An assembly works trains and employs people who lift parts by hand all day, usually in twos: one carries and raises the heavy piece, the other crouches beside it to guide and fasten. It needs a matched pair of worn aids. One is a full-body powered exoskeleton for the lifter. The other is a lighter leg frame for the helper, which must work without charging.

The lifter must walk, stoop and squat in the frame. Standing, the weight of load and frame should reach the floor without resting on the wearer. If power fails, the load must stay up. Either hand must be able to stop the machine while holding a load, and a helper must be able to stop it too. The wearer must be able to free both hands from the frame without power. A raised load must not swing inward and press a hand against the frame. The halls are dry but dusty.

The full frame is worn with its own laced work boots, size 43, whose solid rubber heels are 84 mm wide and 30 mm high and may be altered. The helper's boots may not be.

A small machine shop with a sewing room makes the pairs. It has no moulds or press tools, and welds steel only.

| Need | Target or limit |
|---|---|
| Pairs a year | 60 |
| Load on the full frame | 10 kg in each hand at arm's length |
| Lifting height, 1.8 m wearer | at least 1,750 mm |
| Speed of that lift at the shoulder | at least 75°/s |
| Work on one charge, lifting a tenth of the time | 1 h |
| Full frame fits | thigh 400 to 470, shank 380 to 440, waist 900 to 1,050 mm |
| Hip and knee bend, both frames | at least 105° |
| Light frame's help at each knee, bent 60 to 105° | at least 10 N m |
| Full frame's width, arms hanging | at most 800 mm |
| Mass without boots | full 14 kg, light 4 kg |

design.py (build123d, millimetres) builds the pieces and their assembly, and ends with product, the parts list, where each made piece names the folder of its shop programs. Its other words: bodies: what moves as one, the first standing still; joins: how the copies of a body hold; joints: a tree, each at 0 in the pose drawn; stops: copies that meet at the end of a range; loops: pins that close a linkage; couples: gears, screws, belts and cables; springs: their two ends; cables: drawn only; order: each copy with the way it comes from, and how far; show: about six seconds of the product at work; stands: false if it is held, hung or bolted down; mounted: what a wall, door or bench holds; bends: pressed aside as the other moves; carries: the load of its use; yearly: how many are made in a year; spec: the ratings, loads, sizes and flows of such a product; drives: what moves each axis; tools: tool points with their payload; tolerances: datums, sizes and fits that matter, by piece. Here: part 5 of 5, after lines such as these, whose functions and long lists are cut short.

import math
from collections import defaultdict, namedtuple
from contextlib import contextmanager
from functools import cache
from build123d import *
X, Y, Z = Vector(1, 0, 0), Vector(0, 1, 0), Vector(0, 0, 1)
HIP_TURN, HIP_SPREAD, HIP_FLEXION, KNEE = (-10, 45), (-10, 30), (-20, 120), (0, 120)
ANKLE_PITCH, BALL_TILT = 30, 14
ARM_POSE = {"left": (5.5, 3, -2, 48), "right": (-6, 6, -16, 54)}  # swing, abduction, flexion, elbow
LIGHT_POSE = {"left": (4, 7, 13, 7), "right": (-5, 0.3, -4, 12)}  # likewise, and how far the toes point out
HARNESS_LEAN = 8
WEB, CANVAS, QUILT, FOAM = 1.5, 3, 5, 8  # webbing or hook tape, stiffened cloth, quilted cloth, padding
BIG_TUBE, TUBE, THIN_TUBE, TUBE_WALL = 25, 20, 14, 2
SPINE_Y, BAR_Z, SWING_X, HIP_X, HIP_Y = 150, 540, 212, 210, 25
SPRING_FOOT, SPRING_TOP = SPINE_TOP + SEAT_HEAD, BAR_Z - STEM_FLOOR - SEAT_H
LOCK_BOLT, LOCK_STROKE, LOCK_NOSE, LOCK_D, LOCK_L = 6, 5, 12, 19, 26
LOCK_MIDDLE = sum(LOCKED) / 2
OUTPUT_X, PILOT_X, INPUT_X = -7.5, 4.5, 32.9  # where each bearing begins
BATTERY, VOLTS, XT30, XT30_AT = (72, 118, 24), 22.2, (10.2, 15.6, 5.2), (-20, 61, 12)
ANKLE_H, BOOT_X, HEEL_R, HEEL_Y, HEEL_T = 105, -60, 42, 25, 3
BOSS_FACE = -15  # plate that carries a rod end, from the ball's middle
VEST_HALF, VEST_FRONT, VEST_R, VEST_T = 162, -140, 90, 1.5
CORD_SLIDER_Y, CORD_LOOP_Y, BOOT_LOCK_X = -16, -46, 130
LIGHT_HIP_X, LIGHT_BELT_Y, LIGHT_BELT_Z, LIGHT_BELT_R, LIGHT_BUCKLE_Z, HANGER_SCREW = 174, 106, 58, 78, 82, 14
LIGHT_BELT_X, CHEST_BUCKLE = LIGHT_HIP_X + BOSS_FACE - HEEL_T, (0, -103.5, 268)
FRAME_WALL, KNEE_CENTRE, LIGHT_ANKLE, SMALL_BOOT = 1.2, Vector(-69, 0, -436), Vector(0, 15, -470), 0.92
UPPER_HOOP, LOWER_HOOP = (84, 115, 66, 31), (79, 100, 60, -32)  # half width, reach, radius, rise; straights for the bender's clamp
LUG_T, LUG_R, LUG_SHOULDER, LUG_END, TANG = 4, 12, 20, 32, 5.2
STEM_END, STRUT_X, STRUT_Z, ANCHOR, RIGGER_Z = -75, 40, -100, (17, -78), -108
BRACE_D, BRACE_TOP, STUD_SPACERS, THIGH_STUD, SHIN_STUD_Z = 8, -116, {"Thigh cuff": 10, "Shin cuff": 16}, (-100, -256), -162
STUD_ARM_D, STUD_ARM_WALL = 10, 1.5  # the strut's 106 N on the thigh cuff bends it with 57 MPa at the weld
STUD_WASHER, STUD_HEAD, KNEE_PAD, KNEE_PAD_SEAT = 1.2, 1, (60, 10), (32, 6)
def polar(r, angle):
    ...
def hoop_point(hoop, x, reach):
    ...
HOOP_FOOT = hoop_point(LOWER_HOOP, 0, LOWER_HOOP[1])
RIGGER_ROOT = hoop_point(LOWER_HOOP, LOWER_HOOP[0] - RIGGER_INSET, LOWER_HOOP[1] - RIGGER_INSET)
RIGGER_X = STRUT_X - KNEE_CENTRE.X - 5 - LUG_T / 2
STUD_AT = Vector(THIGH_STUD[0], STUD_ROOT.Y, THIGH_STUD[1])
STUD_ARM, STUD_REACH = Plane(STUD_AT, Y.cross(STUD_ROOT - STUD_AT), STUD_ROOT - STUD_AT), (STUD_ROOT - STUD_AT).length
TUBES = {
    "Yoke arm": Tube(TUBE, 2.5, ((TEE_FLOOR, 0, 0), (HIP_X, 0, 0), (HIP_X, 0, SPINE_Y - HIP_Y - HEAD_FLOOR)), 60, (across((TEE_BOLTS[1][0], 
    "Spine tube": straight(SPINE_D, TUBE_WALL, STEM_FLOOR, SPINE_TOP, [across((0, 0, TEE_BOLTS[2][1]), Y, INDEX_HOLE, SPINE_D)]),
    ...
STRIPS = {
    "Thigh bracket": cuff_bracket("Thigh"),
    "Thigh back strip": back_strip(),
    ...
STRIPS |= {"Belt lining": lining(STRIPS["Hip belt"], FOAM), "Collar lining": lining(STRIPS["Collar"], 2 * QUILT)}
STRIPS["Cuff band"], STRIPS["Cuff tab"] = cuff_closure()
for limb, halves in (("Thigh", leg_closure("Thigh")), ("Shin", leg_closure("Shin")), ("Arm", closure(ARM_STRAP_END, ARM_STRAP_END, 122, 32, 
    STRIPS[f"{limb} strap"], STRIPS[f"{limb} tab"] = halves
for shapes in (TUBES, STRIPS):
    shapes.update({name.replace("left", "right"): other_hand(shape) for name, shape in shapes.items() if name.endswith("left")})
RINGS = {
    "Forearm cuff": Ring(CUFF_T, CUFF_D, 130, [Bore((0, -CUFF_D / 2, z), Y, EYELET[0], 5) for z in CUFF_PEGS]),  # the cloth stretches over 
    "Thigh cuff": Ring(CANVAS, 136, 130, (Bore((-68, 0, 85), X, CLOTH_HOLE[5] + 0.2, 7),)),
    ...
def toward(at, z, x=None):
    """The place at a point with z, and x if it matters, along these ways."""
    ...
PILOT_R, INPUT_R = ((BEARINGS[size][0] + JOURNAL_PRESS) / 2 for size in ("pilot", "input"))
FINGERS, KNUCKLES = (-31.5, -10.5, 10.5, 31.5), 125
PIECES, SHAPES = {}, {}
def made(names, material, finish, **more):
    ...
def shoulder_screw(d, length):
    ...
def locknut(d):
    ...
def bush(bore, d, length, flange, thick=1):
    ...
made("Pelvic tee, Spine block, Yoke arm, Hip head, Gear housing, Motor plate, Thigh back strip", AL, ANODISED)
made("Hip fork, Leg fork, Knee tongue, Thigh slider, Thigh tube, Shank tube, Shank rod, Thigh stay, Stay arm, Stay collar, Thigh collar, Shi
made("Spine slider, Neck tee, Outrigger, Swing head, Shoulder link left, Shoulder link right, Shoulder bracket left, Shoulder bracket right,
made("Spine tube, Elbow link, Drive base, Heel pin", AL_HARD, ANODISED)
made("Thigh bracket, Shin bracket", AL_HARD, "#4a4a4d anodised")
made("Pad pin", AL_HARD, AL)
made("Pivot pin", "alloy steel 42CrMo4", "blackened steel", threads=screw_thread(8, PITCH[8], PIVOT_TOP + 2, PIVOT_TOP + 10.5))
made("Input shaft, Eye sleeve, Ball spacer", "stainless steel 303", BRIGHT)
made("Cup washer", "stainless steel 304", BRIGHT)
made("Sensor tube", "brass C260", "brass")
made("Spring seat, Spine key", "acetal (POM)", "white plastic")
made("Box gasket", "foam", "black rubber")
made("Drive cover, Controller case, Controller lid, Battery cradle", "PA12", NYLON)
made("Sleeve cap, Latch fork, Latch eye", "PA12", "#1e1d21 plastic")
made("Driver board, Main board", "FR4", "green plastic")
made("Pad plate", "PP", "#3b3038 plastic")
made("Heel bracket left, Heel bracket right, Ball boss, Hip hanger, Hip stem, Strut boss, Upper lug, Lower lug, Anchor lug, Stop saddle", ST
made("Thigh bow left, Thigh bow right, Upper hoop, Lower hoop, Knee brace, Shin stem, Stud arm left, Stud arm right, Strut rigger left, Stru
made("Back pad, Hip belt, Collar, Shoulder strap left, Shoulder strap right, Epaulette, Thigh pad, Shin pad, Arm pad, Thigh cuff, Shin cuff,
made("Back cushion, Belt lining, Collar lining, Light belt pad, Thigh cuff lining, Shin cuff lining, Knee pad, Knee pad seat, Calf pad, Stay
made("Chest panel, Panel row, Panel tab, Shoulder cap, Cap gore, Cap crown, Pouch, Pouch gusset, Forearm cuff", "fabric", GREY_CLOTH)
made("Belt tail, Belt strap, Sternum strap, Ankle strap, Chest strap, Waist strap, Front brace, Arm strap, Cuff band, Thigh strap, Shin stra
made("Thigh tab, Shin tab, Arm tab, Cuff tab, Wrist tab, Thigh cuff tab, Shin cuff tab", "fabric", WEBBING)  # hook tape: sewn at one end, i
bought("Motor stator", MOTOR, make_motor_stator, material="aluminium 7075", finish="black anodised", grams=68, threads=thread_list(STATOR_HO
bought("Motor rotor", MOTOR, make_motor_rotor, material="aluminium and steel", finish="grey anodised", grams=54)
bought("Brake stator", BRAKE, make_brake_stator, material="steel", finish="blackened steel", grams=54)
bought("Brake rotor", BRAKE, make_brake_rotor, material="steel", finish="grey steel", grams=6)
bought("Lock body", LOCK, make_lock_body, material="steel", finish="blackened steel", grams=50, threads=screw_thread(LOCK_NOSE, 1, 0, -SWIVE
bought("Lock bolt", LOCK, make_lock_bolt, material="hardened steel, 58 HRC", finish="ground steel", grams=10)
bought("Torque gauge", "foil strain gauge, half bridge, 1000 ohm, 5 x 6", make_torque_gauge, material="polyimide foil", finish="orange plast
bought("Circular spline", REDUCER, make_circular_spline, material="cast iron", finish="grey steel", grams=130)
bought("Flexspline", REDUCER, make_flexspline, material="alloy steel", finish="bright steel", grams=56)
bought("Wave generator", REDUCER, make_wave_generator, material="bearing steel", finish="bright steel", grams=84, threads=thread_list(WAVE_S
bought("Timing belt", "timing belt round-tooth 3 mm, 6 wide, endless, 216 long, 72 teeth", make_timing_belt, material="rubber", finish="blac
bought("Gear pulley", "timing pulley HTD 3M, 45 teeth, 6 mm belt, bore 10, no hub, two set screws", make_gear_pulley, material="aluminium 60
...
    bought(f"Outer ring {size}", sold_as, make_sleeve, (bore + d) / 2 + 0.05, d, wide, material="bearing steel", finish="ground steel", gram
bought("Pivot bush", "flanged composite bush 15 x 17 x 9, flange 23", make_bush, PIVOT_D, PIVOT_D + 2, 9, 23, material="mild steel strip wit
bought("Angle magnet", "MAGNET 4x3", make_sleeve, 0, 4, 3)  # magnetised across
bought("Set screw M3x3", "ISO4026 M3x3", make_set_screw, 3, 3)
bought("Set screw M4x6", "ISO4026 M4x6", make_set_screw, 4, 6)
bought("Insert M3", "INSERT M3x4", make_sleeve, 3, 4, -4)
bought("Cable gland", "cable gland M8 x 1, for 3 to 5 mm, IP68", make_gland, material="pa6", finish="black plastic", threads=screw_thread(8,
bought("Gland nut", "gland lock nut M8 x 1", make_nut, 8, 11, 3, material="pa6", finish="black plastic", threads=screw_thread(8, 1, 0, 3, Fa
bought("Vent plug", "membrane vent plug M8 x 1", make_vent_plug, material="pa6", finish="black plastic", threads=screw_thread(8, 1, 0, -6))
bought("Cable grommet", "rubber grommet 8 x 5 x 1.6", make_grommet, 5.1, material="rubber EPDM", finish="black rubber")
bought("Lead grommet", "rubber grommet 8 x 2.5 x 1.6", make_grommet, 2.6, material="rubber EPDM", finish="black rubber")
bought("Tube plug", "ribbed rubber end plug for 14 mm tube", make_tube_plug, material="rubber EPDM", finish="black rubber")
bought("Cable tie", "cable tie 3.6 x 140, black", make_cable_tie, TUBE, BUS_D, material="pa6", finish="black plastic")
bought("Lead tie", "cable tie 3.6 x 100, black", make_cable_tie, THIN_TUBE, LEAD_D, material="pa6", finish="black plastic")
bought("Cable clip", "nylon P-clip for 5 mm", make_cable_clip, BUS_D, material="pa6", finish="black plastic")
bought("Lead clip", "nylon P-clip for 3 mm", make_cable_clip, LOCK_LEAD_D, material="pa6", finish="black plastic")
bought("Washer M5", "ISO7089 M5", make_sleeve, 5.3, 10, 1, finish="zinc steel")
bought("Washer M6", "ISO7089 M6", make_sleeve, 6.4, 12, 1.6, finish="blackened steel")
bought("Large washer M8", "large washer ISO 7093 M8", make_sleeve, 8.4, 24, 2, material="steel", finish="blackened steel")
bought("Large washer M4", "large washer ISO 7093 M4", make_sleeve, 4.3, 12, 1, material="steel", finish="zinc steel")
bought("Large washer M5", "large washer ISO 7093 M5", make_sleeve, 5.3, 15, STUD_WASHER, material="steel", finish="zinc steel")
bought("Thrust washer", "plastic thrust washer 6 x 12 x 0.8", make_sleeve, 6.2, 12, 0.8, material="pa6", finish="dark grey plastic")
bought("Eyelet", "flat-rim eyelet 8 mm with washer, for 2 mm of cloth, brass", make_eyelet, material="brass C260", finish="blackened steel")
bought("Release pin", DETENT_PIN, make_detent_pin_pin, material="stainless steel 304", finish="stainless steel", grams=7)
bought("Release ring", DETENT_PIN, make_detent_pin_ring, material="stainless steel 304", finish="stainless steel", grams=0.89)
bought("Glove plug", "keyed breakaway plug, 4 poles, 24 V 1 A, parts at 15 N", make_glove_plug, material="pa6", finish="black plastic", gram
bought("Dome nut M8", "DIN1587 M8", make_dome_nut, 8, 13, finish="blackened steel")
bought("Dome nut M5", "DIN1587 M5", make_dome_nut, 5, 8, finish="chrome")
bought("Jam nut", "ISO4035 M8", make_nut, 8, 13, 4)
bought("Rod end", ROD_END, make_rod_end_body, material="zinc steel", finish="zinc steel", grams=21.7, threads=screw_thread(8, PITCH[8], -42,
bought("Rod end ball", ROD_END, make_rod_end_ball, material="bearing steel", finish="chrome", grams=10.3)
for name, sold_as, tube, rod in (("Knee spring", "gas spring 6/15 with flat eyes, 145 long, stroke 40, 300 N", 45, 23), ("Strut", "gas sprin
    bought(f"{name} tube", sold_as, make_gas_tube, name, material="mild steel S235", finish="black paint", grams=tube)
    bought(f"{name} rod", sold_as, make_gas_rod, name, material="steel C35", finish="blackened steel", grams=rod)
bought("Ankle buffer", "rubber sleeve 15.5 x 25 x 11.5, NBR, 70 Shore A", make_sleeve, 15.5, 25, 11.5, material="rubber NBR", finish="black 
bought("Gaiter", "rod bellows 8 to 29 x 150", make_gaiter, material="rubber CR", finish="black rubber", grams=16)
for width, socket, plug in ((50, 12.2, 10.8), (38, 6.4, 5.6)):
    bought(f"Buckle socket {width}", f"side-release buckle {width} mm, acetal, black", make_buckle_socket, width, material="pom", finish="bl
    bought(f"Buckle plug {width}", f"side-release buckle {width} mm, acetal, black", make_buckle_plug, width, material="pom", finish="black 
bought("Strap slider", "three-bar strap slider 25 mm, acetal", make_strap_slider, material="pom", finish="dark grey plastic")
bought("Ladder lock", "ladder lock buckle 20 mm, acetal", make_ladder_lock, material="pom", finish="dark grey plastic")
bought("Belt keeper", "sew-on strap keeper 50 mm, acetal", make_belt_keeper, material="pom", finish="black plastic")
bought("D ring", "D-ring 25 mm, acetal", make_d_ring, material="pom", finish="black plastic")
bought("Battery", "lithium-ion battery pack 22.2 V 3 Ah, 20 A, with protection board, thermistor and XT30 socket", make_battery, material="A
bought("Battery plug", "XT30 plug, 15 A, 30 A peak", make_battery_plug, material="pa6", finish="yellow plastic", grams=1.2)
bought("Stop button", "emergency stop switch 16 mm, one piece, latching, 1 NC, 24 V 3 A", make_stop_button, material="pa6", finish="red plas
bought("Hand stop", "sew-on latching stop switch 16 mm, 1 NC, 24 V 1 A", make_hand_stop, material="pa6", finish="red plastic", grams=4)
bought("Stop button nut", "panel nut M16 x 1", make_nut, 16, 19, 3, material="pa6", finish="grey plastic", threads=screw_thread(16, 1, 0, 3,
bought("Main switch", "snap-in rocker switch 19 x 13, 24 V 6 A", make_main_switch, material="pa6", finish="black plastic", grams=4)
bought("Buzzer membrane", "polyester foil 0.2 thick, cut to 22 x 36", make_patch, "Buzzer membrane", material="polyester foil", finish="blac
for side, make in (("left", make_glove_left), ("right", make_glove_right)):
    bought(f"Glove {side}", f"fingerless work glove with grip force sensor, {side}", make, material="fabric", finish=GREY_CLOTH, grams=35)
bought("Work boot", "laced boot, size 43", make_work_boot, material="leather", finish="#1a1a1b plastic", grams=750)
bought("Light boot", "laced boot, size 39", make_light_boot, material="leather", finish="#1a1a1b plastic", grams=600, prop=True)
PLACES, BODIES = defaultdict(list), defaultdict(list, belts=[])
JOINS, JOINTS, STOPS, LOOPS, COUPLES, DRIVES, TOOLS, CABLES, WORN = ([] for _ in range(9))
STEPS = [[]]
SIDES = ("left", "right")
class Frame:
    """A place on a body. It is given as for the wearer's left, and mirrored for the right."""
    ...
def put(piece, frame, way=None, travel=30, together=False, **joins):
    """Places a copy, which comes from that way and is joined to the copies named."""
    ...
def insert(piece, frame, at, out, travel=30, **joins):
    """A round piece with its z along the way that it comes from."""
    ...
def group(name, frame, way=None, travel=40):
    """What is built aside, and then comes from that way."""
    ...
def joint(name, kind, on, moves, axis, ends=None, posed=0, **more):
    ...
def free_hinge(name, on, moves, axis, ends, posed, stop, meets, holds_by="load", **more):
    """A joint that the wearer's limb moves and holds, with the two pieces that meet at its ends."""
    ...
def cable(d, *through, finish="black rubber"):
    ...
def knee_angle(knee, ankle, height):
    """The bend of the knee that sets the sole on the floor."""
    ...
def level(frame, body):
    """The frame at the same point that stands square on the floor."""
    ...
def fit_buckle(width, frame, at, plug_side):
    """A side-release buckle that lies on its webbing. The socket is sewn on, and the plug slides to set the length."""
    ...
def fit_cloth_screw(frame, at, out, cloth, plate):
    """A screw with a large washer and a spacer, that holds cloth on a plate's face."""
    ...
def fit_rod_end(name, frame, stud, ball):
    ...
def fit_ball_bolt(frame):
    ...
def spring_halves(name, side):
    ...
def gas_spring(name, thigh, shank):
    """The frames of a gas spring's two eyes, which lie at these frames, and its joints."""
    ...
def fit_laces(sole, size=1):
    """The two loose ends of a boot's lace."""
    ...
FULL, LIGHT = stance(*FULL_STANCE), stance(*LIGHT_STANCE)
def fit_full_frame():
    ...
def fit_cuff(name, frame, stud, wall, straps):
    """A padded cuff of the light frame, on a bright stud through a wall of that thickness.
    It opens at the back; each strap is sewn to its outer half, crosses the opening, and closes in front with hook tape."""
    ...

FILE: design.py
def fit_light_leg(hip):
    side = hip.side
    turn, spread, flexion, toes = LIGHT_POSE[side]
    thigh = (hip * Rot(0, 0, turn) * Rot(0, -spread, 0) * Rot(-flexion, 0, 0)).on(f"light {side} thigh")
    knee = thigh * Pos(KNEE_CENTRE)
    bend = knee_angle(knee, LIGHT_ANKLE, ANKLE_H * SMALL_BOOT)
    shin = (knee * Rot(bend, 0, 0)).on(f"light {side} shin")
    sole = level(shin * Pos(LIGHT_ANKLE), shin.body) * Pos(0, 0, -ANKLE_H * SMALL_BOOT) * Rot(0, 0, toes)
    hoop_at = lambda hoop: toward((0, 0, 0), hoop_point(hoop, 0, 1).cross(X), hoop_point(hoop, 0, 1))

    hoop = put("Upper hoop", knee * hoop_at(UPPER_HOOP))  # all seams TIG, in a jig
    upper = [put("Upper lug", knee * Pos(s * UPPER_HOOP[0], 0, 0), hoop_point(UPPER_HOOP, 0, -1), weld=hoop) for s in (1, -1)]
    with group(f"light {side} bow", thigh, Z):
        bow = put(f"Thigh bow {side}", thigh, weld=hoop)
        put("Hip stem", thigh, Z, weld=bow)
        insert("Strut boss", thigh, Z * STRUT_Z, X, weld=bow)
        put(f"Stud arm {side}", thigh * STUD_ARM.location, -Z, weld=bow)
    put("Knee brace", thigh * Pos((THIN_TUBE + BRACE_D) / 2, 0, 0), X, weld=[bow, upper[0]])
    with group(f"light {side} shin frame", shin, -Z, 50):
        hoop = put("Lower hoop", shin * hoop_at(LOWER_HOOP))
        lower = [put("Lower lug", shin * Pos(s * LOWER_HOOP[0], 0, 0), hoop_point(LOWER_HOOP, 0, -1), weld=hoop) for s in (1, -1)]
        saddles = [put("Stop saddle", shin * toward(hoop_point(LOWER_HOOP, s * LOWER_HOOP[0], LUG_SHOULDER), hoop_point(LOWER_HOOP, 0, 1), X * s), X, 10, weld=hoop) for s in (1, -1)]
        stem = put("Shin stem", shin * Pos(0, HOOP_FOOT.Y, 0), -Z, weld=hoop)
        rigger = put(f"Strut rigger {side}", shin, Vector(TUBES["Strut rigger left"].path[1]) - RIGGER_ROOT, weld=hoop)
        put("Anchor lug", shin * Pos(RIGGER_X, 0, 0), Z, weld=rigger)
        bend_at, tip = map(Vector, TUBES["Strut rigger left"].path[-2:])
        plug = insert("Tube plug", shin, tip, tip - bend_at, 10, press=rigger)
        put("Calf pad", shin * toward(tip, tip - bend_at, Z.cross(tip - bend_at)) * Pos(0, -22, 2), Z, 10, glue=plug)
        insert("Tube plug", shin, Vector(TUBES["Shin stem"].path[0]) + Y * HOOP_FOOT.Y, -Z, 10, press=stem)
        for s, lug in zip((1, -1), lower):
            insert(bush(6, 8, 4, 12), shin, X * (s * (LOWER_HOOP[0] + LUG_T / 2)), X * s, 8, press=lug)
    for s in (1, -1):
        outside = X * (s * (UPPER_HOOP[0] + LUG_T / 2))
        insert("Thrust washer", knee, X * (s * (LOWER_HOOP[0] - LUG_T / 2 - 0.1)), X * -s)
        insert(shoulder_screw(6, 10), knee, outside, X * -s)
        insert(locknut(5), knee, outside, X * s, 12)
    inside = X * (LOWER_HOOP[0] - LUG_T / 2)
    pad_seat = insert("Knee pad seat", shin, inside, -X, glue=lower[0])
    insert("Knee pad", shin, inside - X * KNEE_PAD_SEAT[1], -X, glue=pad_seat)
    fit_cuff("Thigh cuff", thigh, STUD_AT, STUD_ARM_D, (6, 91))
    cuff, cuff_at = fit_cuff("Shin cuff", shin, (0, HOOP_FOOT.Y, SHIN_STUD_Z), THIN_TUBE, (16, 96))

    tilt = [-BALL_TILT + 7, BALL_TILT - 7]
    joint(f"light {side} hip", "ball", hip, thigh, -X, range={"tilt": tilt, "lean": tilt, "turn": [e - flexion for e in HIP_FLEXION]}, holds_by="load", lifted=True)
    free_hinge(f"light {side} knee", thigh, shin * Pos(LOWER_HOOP[0], 0, 0), X, KNEE, bend, saddles[0], upper[0], spring_halves("Strut", side), lifted=True)
    strut, plunger = gas_spring(f"{side} strut", thigh * Pos(STRUT_X, 0, STRUT_Z), shin * Pos(STRUT_X - KNEE_CENTRE.X, *ANCHOR))
    with group(f"{side} strut", strut, X):
        tube = put("Strut tube", strut)
        rod = put("Strut rod", plunger, together=True)
        cap = put("Sleeve cap", strut, -Z, 60, glue=tube)
        put("Gaiter", plunger, Z, 190, glue=rod)
        put("Strut sleeve", strut * Pos(0, 0, 34) * Rot(0, 0, -90), "wound", glue=cap)
    insert(shoulder_screw(8, 10), thigh, (STRUT_X - 5, 0, STRUT_Z), X)
    insert(shoulder_screw(8, 10), shin, (RIGGER_X + LUG_T / 2, *ANCHOR), X)
    insert(locknut(6), shin, (RIGGER_X - LUG_T / 2, *ANCHOR), -X, 12)

    rise = Vector(0, *polar(1, 58))
    loop = sole * toward((0, -38, 6), X.cross(rise), rise)
    with group(f"light {side} boot", sole, -Z):
        put("Light boot", sole)
        beside = STRIPS["Boot strap"].path[4][1] - WEB / 2
        locks = [put("Ladder lock", loop * toward((BOOT_LOCK_X, s * beside, 0), Y * s, -X), Z, 10) for s in (1, -1)]
        strap = put("Ankle strap", loop, "threaded", sew=locks)
        put("Boot strap", loop, "threaded")
    fit_laces(sole, SMALL_BOOT)
    inward = shin.local.inverse()
    top, foot = (inward * cuff_at.local * Pos(RINGS["Shin cuff"].d / 2, 0, 3)).position, (inward * loop.local * Pos(201.5, 0, 0)).position
    put("Boot riser", shin * toward(top, X, foot - top), "threaded", sew=[cuff, strap])
    fit_rod_end(f"light {side} hip", thigh, -Z, hip)


def fit_hand(harness, wrist, along):
    """A wrist wrap with finger loops, and its pair of elastic cords from the back anchor."""
    hand = harness * toward(wrist, along, Vector(along).cross(Z))
    radius = RINGS["Wrist wrap"].d / 2
    wrap = put("Wrist wrap", hand * Rot(0, 0, 180), -Z)
    put("Wrist tab", hand * Pos(0, 0, (RINGS["Wrist wrap"].length - RINGS["Wrist tab"].length) / 2), -X, sew=wrap)
    palm = put("Palm strap", hand * Pos(radius, 0, 0), X, sew=wrap)
    for y in FINGERS:
        put("Finger loop", hand * Pos(radius - RINGS["Finger loop"].d / 2, y, KNUCKLES), -X, sew=palm)
    tab_at = hand * toward((0, -radius, -12), -Y, X)
    put("Strap slider", tab_at * Pos(0, CORD_SLIDER_Y, 0), Z)
    put("Cord tab", tab_at * toward((0, 0, 0), X, Y), "threaded", sew=wrap)
    WORN.append(wrap)
    for s in (1, -1):
        cable(6, harness.via((10 + 4 * s, LIGHT_BELT_Y + VEST_T + 3, 270), (0.3, 0, 1)), harness.via((140 + 5 * s, 40, 362), (1, -1, -0.2)), harness.via((200 + 7 * s, -35, 250), (0, -0.4, -1)), tab_at.via((16 * s, CORD_LOOP_Y + 4, 4.7), (0, 0.6, -1)))
    cable(6, *(tab_at.via((16 * s, CORD_LOOP_Y + 4, 4.7), X) for s in (-1, 1)))


def fit_light_frame():
    harness = Frame(LIGHT.root * Pos(0, 0, LIGHT_BELT_Z) * Rot(0, HARNESS_LEAN, 0), LIGHT.body)
    with group("light frame", LIGHT, -Y, 300):
        pad = put("Light belt pad", LIGHT)
        belt = put("Light belt", LIGHT, "threaded", glue=pad, sew=fit_buckle(50, LIGHT, (0, WEB - LIGHT_BELT_Y, LIGHT_BUCKLE_Z), -X))
        WORN.append(belt)
        for side in SIDES:
            hip = LIGHT.on(side=side) * Pos(LIGHT_HIP_X, 0, 0)
            with group(f"{side} hanger", hip, X):
                hanger = put("Hip hanger", hip)
                insert("Ball boss", hip, (0, 0, 0), X, weld=hanger)  # TIG
            for y in (-HANGER_SCREW, HANGER_SCREW):
                fit_cloth_screw(hip, (BOSS_FACE - HEEL_T, y, LIGHT_BELT_Z), -X, WEB, HEEL_T)
            with group(f"light {side} leg", hip, X):
                fit_light_leg(hip)
            fit_ball_bolt(hip)
        with group("harness", harness, Z, 60):
            anchor = put("Back anchor", harness * toward(Y * (LIGHT_BELT_Y + VEST_T), -Y, X), sew=belt)
            socket = fit_buckle(38, harness, CHEST_BUCKLE, -X)
            for side, tail, sewn in zip(SIDES, ("Chest tail", "Sternum strap"), ([socket], [])):
                half = harness.on(side=side)
                strap = put(f"Harness strap {side}", half * toward((0, 0, 0), X, Y), -X, sew=anchor)
                put(tail, half * Pos(CHEST_BUCKLE), "threaded", sew=[strap, *sewn])
                put("Harness tail", half * toward((90, CHEST_BUCKLE[1], 190), -Y, X), Z, sew=strap)
        fit_hand(harness, (178, -180, 112), (-0.9, -0.42, -0.1))
        fit_hand(harness.on(side="right"), (106, -170, 126), (-0.34, -0.9, 0.26))


made("Spine spring", "spring steel", "blackened steel")
fit_full_frame()
fit_light_frame()

def copies(piece):
    make, *sizes = SHAPES[piece]
    shape = make(*sizes)
    return [place * shape for place in PLACES[piece]]


if __name__ == "__main__":
    assembly = Compound(children=[
        *copies("Pelvic tee"),  # Pelvic tee
        *copies("Yoke arm"),  # Yoke arm
        *copies("Hip head"),  # Hip head
        *copies("Bush 10x12"),  # Bush 10x12
        *copies("Spring pin 4x24"),  # Spring pin 4x24
        *copies("Spine tube"),  # Spine tube
        *copies("Slider bush"),  # Slider bush
        *copies("Spring seat"),  # Spring seat
        *copies("Spine key"),  # Spine key
        *copies("Spine slider"),  # Spine slider
        *copies("Spine liner"),  # Spine liner
        *copies("Shoulder screw 8x35"),  # Shoulder screw 8x35
        *copies("Washer M6"),  # Washer M6
        *copies("Locknut M6"),  # Locknut M6
        *copies("Plate spacer 5"),  # Plate spacer 5
        *copies("Lumbar plate"),  # Lumbar plate
        *copies("Button screw M5x40"),  # Button screw M5x40
        *copies("Locknut M5"),  # Locknut M5
        *copies("Button screw M5x45"),  # Button screw M5x45
        *copies("Spine spring"),  # Spine spring
        *copies("Spine block"),  # Spine block
        *copies("Neck tee"),  # Neck tee
        *copies("Outrigger"),  # Outrigger
        *copies("Swing head"),  # Swing head
        *copies("Pivot bush"),  # Pivot bush
        *copies("Cable tie"),  # Cable tie
        *copies("Plate spacer 7.5"),  # Plate spacer 7.5
        *copies("Back plate"),  # Back plate
        *copies("Button screw M5x50"),  # Button screw M5x50
        *copies("Button screw M4x10"),  # Button screw M4x10
        *copies("Controller case"),  # Controller case
        *copies("Insert M3"),  # Insert M3
        *copies("Cable gland"),  # Cable gland
        *copies("Gland nut"),  # Gland nut
        *copies("Battery cradle"),  # Battery cradle
        *copies("Locknut M4"),  # Locknut M4
        *copies("Stop button"),  # Stop button
        *copies("Stop button nut"),  # Stop button nut
        *copies("Main board"),  # Main board
        *copies("Button screw M3x6"),  # Button screw M3x6
        *copies("Main switch"),  # Main switch
        *copies("Controller lid"),  # Controller lid
        *copies("Buzzer membrane"),  # Buzzer membrane
        *copies("Button screw M3x8"),  # Button screw M3x8
        *copies("Battery"),  # Battery
        *copies("Battery plug"),  # Battery plug
        *copies("Hip belt"),  # Hip belt
        *copies("Belt lining"),  # Belt lining
        *copies("Belt loop"),  # Belt loop
        *copies("Buckle plug 50"),  # Buckle plug 50
        *copies("Buckle socket 50"),  # Buckle socket 50
        *copies("Belt tail"),  # Belt tail
        *copies("Belt keeper"),  # Belt keeper
        *copies("Belt strap"),  # Belt strap
        *copies("Spacer 4x3"),  # Spacer 4x3
        *copies("Large washer M4"),  # Large washer M4
        *copies("Button screw M4x12"),  # Button screw M4x12
        *copies("Back pad"),  # Back pad
        *copies("Shoulder strap left"),  # Shoulder strap left
        *copies("Epaulette"),  # Epaulette
        *copies("D ring"),  # D ring
        *copies("Shoulder strap right"),  # Shoulder strap right
        *copies("Collar"),  # Collar
        *copies("Collar lining"),  # Collar lining
        *copies("Chest panel"),  # Chest panel
        *copies("Panel row"),  # Panel row
        *copies("Panel tab"),  # Panel tab
        *copies("Chest strap"),  # Chest strap
        *copies("Waist strap"),  # Waist strap
        *copies("Strap slider"),  # Strap slider
        *copies("Front brace"),  # Front brace
        *copies("Back cushion"),  # Back cushion
        *copies("Spacer 4x1.5"),  # Spacer 4x1.5
        *copies("Shoulder link left"),  # Shoulder link left
        *copies("Pivot pin"),  # Pivot pin
        *copies("Dowel 6x16"),  # Dowel 6x16
        *copies("Cable clip"),  # Cable clip
        *copies("Lead clip"),  # Lead clip
        *copies("Lock body"),  # Lock body
        *copies("Lock bolt"),  # Lock bolt
        *copies("Large washer M8"),  # Large washer M8
        *copies("Dome nut M8"),  # Dome nut M8
        *copies("Drive base"),  # Drive base
        *copies("Dowel 5x14"),  # Dowel 5x14
        *copies("Torque gauge"),  # Torque gauge
        *copies("Outer ring output"),  # Outer ring output
        *copies("Inner ring output"),  # Inner ring output
        *copies("Output shaft"),  # Output shaft
        *copies("Dowel 4x12"),  # Dowel 4x12
        *copies("Outer ring pilot"),  # Outer ring pilot
        *copies("Inner ring pilot"),  # Inner ring pilot
        *copies("Gear housing"),  # Gear housing
        *copies("Flexspline"),  # Flexspline
        *copies("Cup washer"),  # Cup washer
        *copies("Cap screw M5x12"),  # Cap screw M5x12
        *copies("Sensor tube"),  # Sensor tube
        *copies("Angle magnet"),  # Angle magnet
        *copies("Circular spline"),  # Circular spline
        *copies("Input shaft"),  # Input shaft
        *copies("Wave generator"),  # Wave generator
        *copies("Set screw M3x3"),  # Set screw M3x3
        *copies("Motor plate"),  # Motor plate
        *copies("Outer ring input"),  # Outer ring input
        *copies("Inner ring input"),  # Inner ring input
        *copies("Motor stator"),  # Motor stator
        *copies("Motor rotor"),  # Motor rotor
        *copies("Motor pulley"),  # Motor pulley
        *copies("Cap screw M3x30"),  # Cap screw M3x30
        *copies("Gear pulley"),  # Gear pulley
        *copies("Timing belt"),  # Timing belt
        *copies("Brake stator"),  # Brake stator
        *copies("Brake rotor"),  # Brake rotor
        *copies("Driver board"),  # Driver board
        *copies("Vent plug"),  # Vent plug
        *copies("Box gasket"),  # Box gasket
        *copies("Drive cover"),  # Drive cover
        *copies("Cable grommet"),  # Cable grommet
        *copies("Button screw M3x12"),  # Button screw M3x12
        *copies("Shoulder bracket left"),  # Shoulder bracket left
        *copies("Button screw M5x14"),  # Button screw M5x14
        *copies("Upper arm link"),  # Upper arm link
        *copies("Cap screw M4x16"),  # Cap screw M4x16
        *copies("Lead grommet"),  # Lead grommet
        *copies("Elbow link"),  # Elbow link
        *copies("Button screw M5x16"),  # Button screw M5x16
        *copies("Forearm hub"),  # Forearm hub
        *copies("Forearm rod"),  # Forearm rod
        *copies("Spring pin 4x18"),  # Spring pin 4x18
        *copies("Cap screw M4x20"),  # Cap screw M4x20
        *copies("Forearm cuff"),  # Forearm cuff
        *copies("Eyelet"),  # Eyelet
        *copies("Glove left"),  # Glove left
        *copies("Hand stop"),  # Hand stop
        *copies("Latch fork"),  # Latch fork
        *copies("Latch eye"),  # Latch eye
        *copies("Release pin"),  # Release pin
        *copies("Release ring"),  # Release ring
        *copies("Cuff band"),  # Cuff band
        *copies("Cuff tab"),  # Cuff tab
        *copies("Glove plug"),  # Glove plug
        *copies("Lead tie"),  # Lead tie
        *copies("Button screw M4x8"),  # Button screw M4x8
        *copies("Arm pad"),  # Arm pad
        *copies("Shoulder cap"),  # Shoulder cap
        *copies("Cap gore"),  # Cap gore
        *copies("Cap crown"),  # Cap crown
        *copies("Arm tab"),  # Arm tab
        *copies("Arm strap"),  # Arm strap
        *copies("Pouch"),  # Pouch
        *copies("Pouch gusset"),  # Pouch gusset
        *copies("Shoulder link right"),  # Shoulder link right
        *copies("Shoulder bracket right"),  # Shoulder bracket right
        *copies("Glove right"),  # Glove right
        *copies("Hip fork"),  # Hip fork
        *copies("Hip cross"),  # Hip cross
        *copies("Bush 8x10"),  # Bush 8x10
        *copies("Dowel 4x24"),  # Dowel 4x24
        *copies("Shoulder screw 8x25"),  # Shoulder screw 8x25
        *copies("Leg fork"),  # Leg fork
        *copies("Thigh slider"),  # Thigh slider
        *copies("Stay arm"),  # Stay arm
        *copies("Button screw M4x20"),  # Button screw M4x20
        *copies("Thigh stay"),  # Thigh stay
        *copies("Knee tongue"),  # Knee tongue
        *copies("Thigh tube"),  # Thigh tube
        *copies("Spring pin 4x28"),  # Spring pin 4x28
        *copies("Stay collar"),  # Stay collar
        *copies("Thigh collar"),  # Thigh collar
        *copies("Thigh liner"),  # Thigh liner
        *copies("Set screw M4x6"),  # Set screw M4x6
        *copies("Thigh bracket"),  # Thigh bracket
        *copies("Pad pin"),  # Pad pin
        *copies("Pad plate"),  # Pad plate
        *copies("Button screw M5x12"),  # Button screw M5x12
        *copies("Thigh pad"),  # Thigh pad
        *copies("Thigh strap"),  # Thigh strap
        *copies("Thigh tab"),  # Thigh tab
        *copies("Button screw M4x14"),  # Button screw M4x14
        *copies("Thigh back strip"),  # Thigh back strip
        *copies("Button screw M4x18"),  # Button screw M4x18
        *copies("Stay guard"),  # Stay guard
        *copies("Stay guard top"),  # Stay guard top
        *copies("Shank tube"),  # Shank tube
        *copies("Shin collar"),  # Shin collar
        *copies("Bush 14x16"),  # Bush 14x16
        *copies("Shank rod"),  # Shank rod
        *copies("Shin bracket"),  # Shin bracket
        *copies("Shin pad"),  # Shin pad
        *copies("Shin strap"),  # Shin strap
        *copies("Shin tab"),  # Shin tab
        *copies("Eye sleeve"),  # Eye sleeve
        *copies("Knee spring tube"),  # Knee spring tube
        *copies("Knee spring rod"),  # Knee spring rod
        *copies("Rod end"),  # Rod end
        *copies("Rod end ball"),  # Rod end ball
        *copies("Jam nut"),  # Jam nut
        *copies("Heel bracket left"),  # Heel bracket left
        *copies("Ball boss"),  # Ball boss
        *copies("Ankle buffer"),  # Ankle buffer
        *copies("Work boot"),  # Work boot
        *copies("Heel pin"),  # Heel pin
        *copies("Ball spacer"),  # Ball spacer
        *copies("Cap screw M8x25"),  # Cap screw M8x25
        *copies("Shoulder screw 10x20"),  # Shoulder screw 10x20
        *copies("Heel bracket right"),  # Heel bracket right
        *copies("Light belt pad"),  # Light belt pad
        *copies("Light belt"),  # Light belt
        *copies("Hip hanger"),  # Hip hanger
        *copies("Upper hoop"),  # Upper hoop
        *copies("Upper lug"),  # Upper lug
        *copies("Thigh bow left"),  # Thigh bow left
        *copies("Hip stem"),  # Hip stem
        *copies("Strut boss"),  # Strut boss
        *copies("Stud arm left"),  # Stud arm left
        *copies("Knee brace"),  # Knee brace
        *copies("Lower hoop"),  # Lower hoop
        *copies("Lower lug"),  # Lower lug
        *copies("Stop saddle"),  # Stop saddle
        *copies("Shin stem"),  # Shin stem
        *copies("Strut rigger left"),  # Strut rigger left
        *copies("Anchor lug"),  # Anchor lug
        *copies("Tube plug"),  # Tube plug
        *copies("Calf pad"),  # Calf pad
        *copies("Bush 6x8"),  # Bush 6x8
        *copies("Thrust washer"),  # Thrust washer
        *copies("Shoulder screw 6x10"),  # Shoulder screw 6x10
        *copies("Knee pad seat"),  # Knee pad seat
        *copies("Knee pad"),  # Knee pad
        *copies("Stud spacer 10"),  # Stud spacer 10
        *copies("Large washer M5"),  # Large washer M5
        *copies("Thigh cuff"),  # Thigh cuff
        *copies("Thigh cuff strap"),  # Thigh cuff strap
        *copies("Thigh cuff tab"),  # Thigh cuff tab
        *copies("Spacer 5x3"),  # Spacer 5x3
        *copies("Cuff stud M5x30"),  # Cuff stud M5x30
        *copies("Washer M5"),  # Washer M5
        *copies("Dome nut M5"),  # Dome nut M5
        *copies("Thigh cuff lining"),  # Thigh cuff lining
        *copies("Stud spacer 16"),  # Stud spacer 16
        *copies("Shin cuff"),  # Shin cuff
        *copies("Shin cuff strap"),  # Shin cuff strap
        *copies("Shin cuff tab"),  # Shin cuff tab
        *copies("Cuff stud M5x40"),  # Cuff stud M5x40
        *copies("Shin cuff lining"),  # Shin cuff lining
        *copies("Strut tube"),  # Strut tube
        *copies("Strut rod"),  # Strut rod
        *copies("Sleeve cap"),  # Sleeve cap
        *copies("Gaiter"),  # Gaiter
        *copies("Strut sleeve"),  # Strut sleeve
        *copies("Shoulder screw 8x10"),  # Shoulder screw 8x10
        *copies("Light boot"),  # Light boot
        *copies("Ladder lock"),  # Ladder lock
        *copies("Ankle strap"),  # Ankle strap
        *copies("Boot strap"),  # Boot strap
        *copies("Boot riser"),  # Boot riser
        *copies("Thigh bow right"),  # Thigh bow right
        *copies("Stud arm right"),  # Stud arm right
        *copies("Strut rigger right"),  # Strut rigger right
        *copies("Back anchor"),  # Back anchor
        *copies("Buckle plug 38"),  # Buckle plug 38
        *copies("Buckle socket 38"),  # Buckle socket 38
        *copies("Harness strap left"),  # Harness strap left
        *copies("Chest tail"),  # Chest tail
        *copies("Harness tail"),  # Harness tail
        *copies("Harness strap right"),  # Harness strap right
        *copies("Sternum strap"),  # Sternum strap
        *copies("Wrist wrap"),  # Wrist wrap
        *copies("Wrist tab"),  # Wrist tab
        *copies("Palm strap"),  # Palm strap
        *copies("Finger loop"),  # Finger loop
        *copies("Cord tab"),  # Cord tab
    ])


def arms(*poses):
    """Both arms' angles, counted from hanging straight."""
    return {f"{side} {axis}": angle - drawn for side, pose in zip(SIDES, poses) for axis, angle, drawn in zip(("swing", "abduction", "flexion", "elbow"), pose, ARM_POSE[side])}


def locks(stroke):
    return {f"{side} lock": stroke for side in SIDES}


def stride(lifted=None):
    angles = {"left": {"left hip turn": -10, "left hip spread": 4, "left hip": 35, "left knee": 65, "left ankle.turn": -12, "light right hip.turn": 50, "light right knee": 50},
              "right": {"right hip turn": -25, "right hip spread": 3, "right hip": 22, "right knee": 60, "right ankle.turn": -25, "light left hip.turn": 35, "light left knee": 50}}
    return {name: angle * (side == lifted) for side in SIDES for name, angle in angles[side].items()}


product = {
    "name": "Industrial exoskeleton pair: full-body frame with driven arms, and light frame",
    "yearly": 60,
    "pieces": PIECES,
    "bodies": dict(BODIES),
    "joins": JOINS,
    "joints": JOINTS,
    "stops": STOPS,
    "loops": LOOPS,
    "couples": COUPLES,
    "drives": DRIVES,
    "tools": TOOLS,
    "bends": [[f"{soft}-{k}", f"{hard}-{k}"] for soft, hard in (("Ankle buffer", "Rod end"), ("Pouch", "Forearm rod")) for k in (1, 2)],
    "springs": [{"copy": "Spine spring-1", "from": FULL.via((0, SPINE_Y, SPRING_FOOT)), "to": FULL.on("torso").via((0, SPINE_Y, SPRING_TOP))}],
    # Rails
    #   Battery, 22.2 V, 20 A: by its XT30 plug and lead to J1 of the main board, then a 15 A fuse. On every XT30, pin 1 is minus and pin 2 plus, as its housing is marked.
    #   Control, 22.2 V, 0.7 A: from a 1 A fuse through a diode against a reversed pack, and the main switch (J5); it feeds the 3.3 V regulator, the buzzer and the stop loop.
    #   Run, 22.2 V, 0.6 A: what is left of Control after all three stops. It alone feeds the coils of relay K1, of the four brakes and of the two locks,
    #     and on each driver a gate holds the bridges off without it. It charges the drive bus through 33 ohms, so K1 closes after 0.3 s on under 2.5 V, 16 A.
    #     A bus that stays live with a stop open shows a welded K1, and the controller won't start again.
    #   Drive bus, 22.2 V, 15 A: through K1 and a 10 A fuse for each arm to the XT30 sockets J2 (left) and J3 (right). The controller gives each arm 7.5 A at most,
    #     so the full load at full reach rises at about 85 degrees a second.
    #   Logic, 3.3 V, 0.1 A: a step-down regulator on each board.
    #   Each arm's cable has 2 x 0.75 mm2 for the bus, and 5 x 0.14 mm2 for CAN, Run and the stop loop (J6 and J7 of the main board).
    # Loads and inputs, on the driver board in each box
    #   Shoulder motors, 8.3 A rated and 11 A peak in the windings: the MR30 socket J3 (15 A); bus to J1, signals to J6.
    #   Elbow motors, 4.6 A rated and 5.9 A peak: likewise; bus and signals come from J2 and J5 of the shoulder's board, and their own J2 stays empty.
    #   Hall sensors and winding thermistor: J4. Rated torque is for lifts, a tenth of the time (7 W in the box, 17 K); a load at rest hangs on the brake,
    #     and the driver lowers its current above 90 C in the winding or 55 C in its processor.
    #   Brakes, 0.1 A: J7, between Run and the driver's switch. They close when a stop opens, when the pack cuts out, or when the driver loses its bus.
    #   Joint torque: two half bridges on the base's rib, to J8 and its amplifier; 8 mV for each N m. The processor's DAC zeroes the bridges by up to 12.8 mV, a mismatch of 1.5 %.
    #   Joint angle: an AS5048B under the board, facing the magnet on the output's sensor tube.
    #   Grip sensor and hand stop of each glove: a breakaway plug, and four cores along the forearm rod to J5 of the elbow's board.
    #   Abduction locks, 0.09 A: four cores from J8 (left) and J9 (right) of the main board. The coil holds the bolt out until the grip sensor feels a load.
    #     Until the bolt's switch shows it home, that arm's drives only carry their own links, with 8 N m at most, and a load already held stays on the brakes.
    #   Buzzer, on the main board: it warns at a fifth of the charge and at any fault. At a tenth the drives only lower.
    #   Stops, all in series: one under each thumb, in reach in every pose, and a helper's button on the controller (J4 of the main board). There are no fans.
    "cables": CABLES,
    "order": STEPS[0],
    "show": [
        {"move": arms((10, 18, 20, 85), (19, 50, -18, 30)) | stride("left") | {"spine": 40}, "seconds": 1.2},
        {"move": arms((15, LOCK_MIDDLE, 20, 90), (42, LOCK_MIDDLE, 30, 100)) | stride() | {"spine": 0}, "seconds": 1},
        {"move": locks(LOCK_STROKE), "seconds": 0.2},
        {"move": arms((10, LOCK_MIDDLE, 120, 30), (34, LOCK_MIDDLE, 120, 30)), "seconds": 1.3},
        {"move": arms((15, LOCK_MIDDLE, 20, 90), (42, LOCK_MIDDLE, 30, 100)), "seconds": 1.3},
        {"move": locks(0), "seconds": 0.2},
        {"move": arms((5, 22, 25, 60), (19, 50, -18, 30)) | stride("right"), "seconds": 1},
        {"move": arms(*ARM_POSE.values()) | stride(), "seconds": 1},
    ],
    "carries": [{"on": [f"Forearm rod-{k}"], "newtons": 100} for k in (1, 2)],
    "tolerances": {"Input shaft": {"features": [{"at": [r, 0, z + 2], "size": "js6"} for r, z in ((PILOT_R, PILOT_X), (INPUT_R, INPUT_X))]}},  # the journals are drawn at the middle of k6
    "stands": False,
    "mounted": WORN,
    "spec": {"grams": 15800, "volts": VOLTS},
}
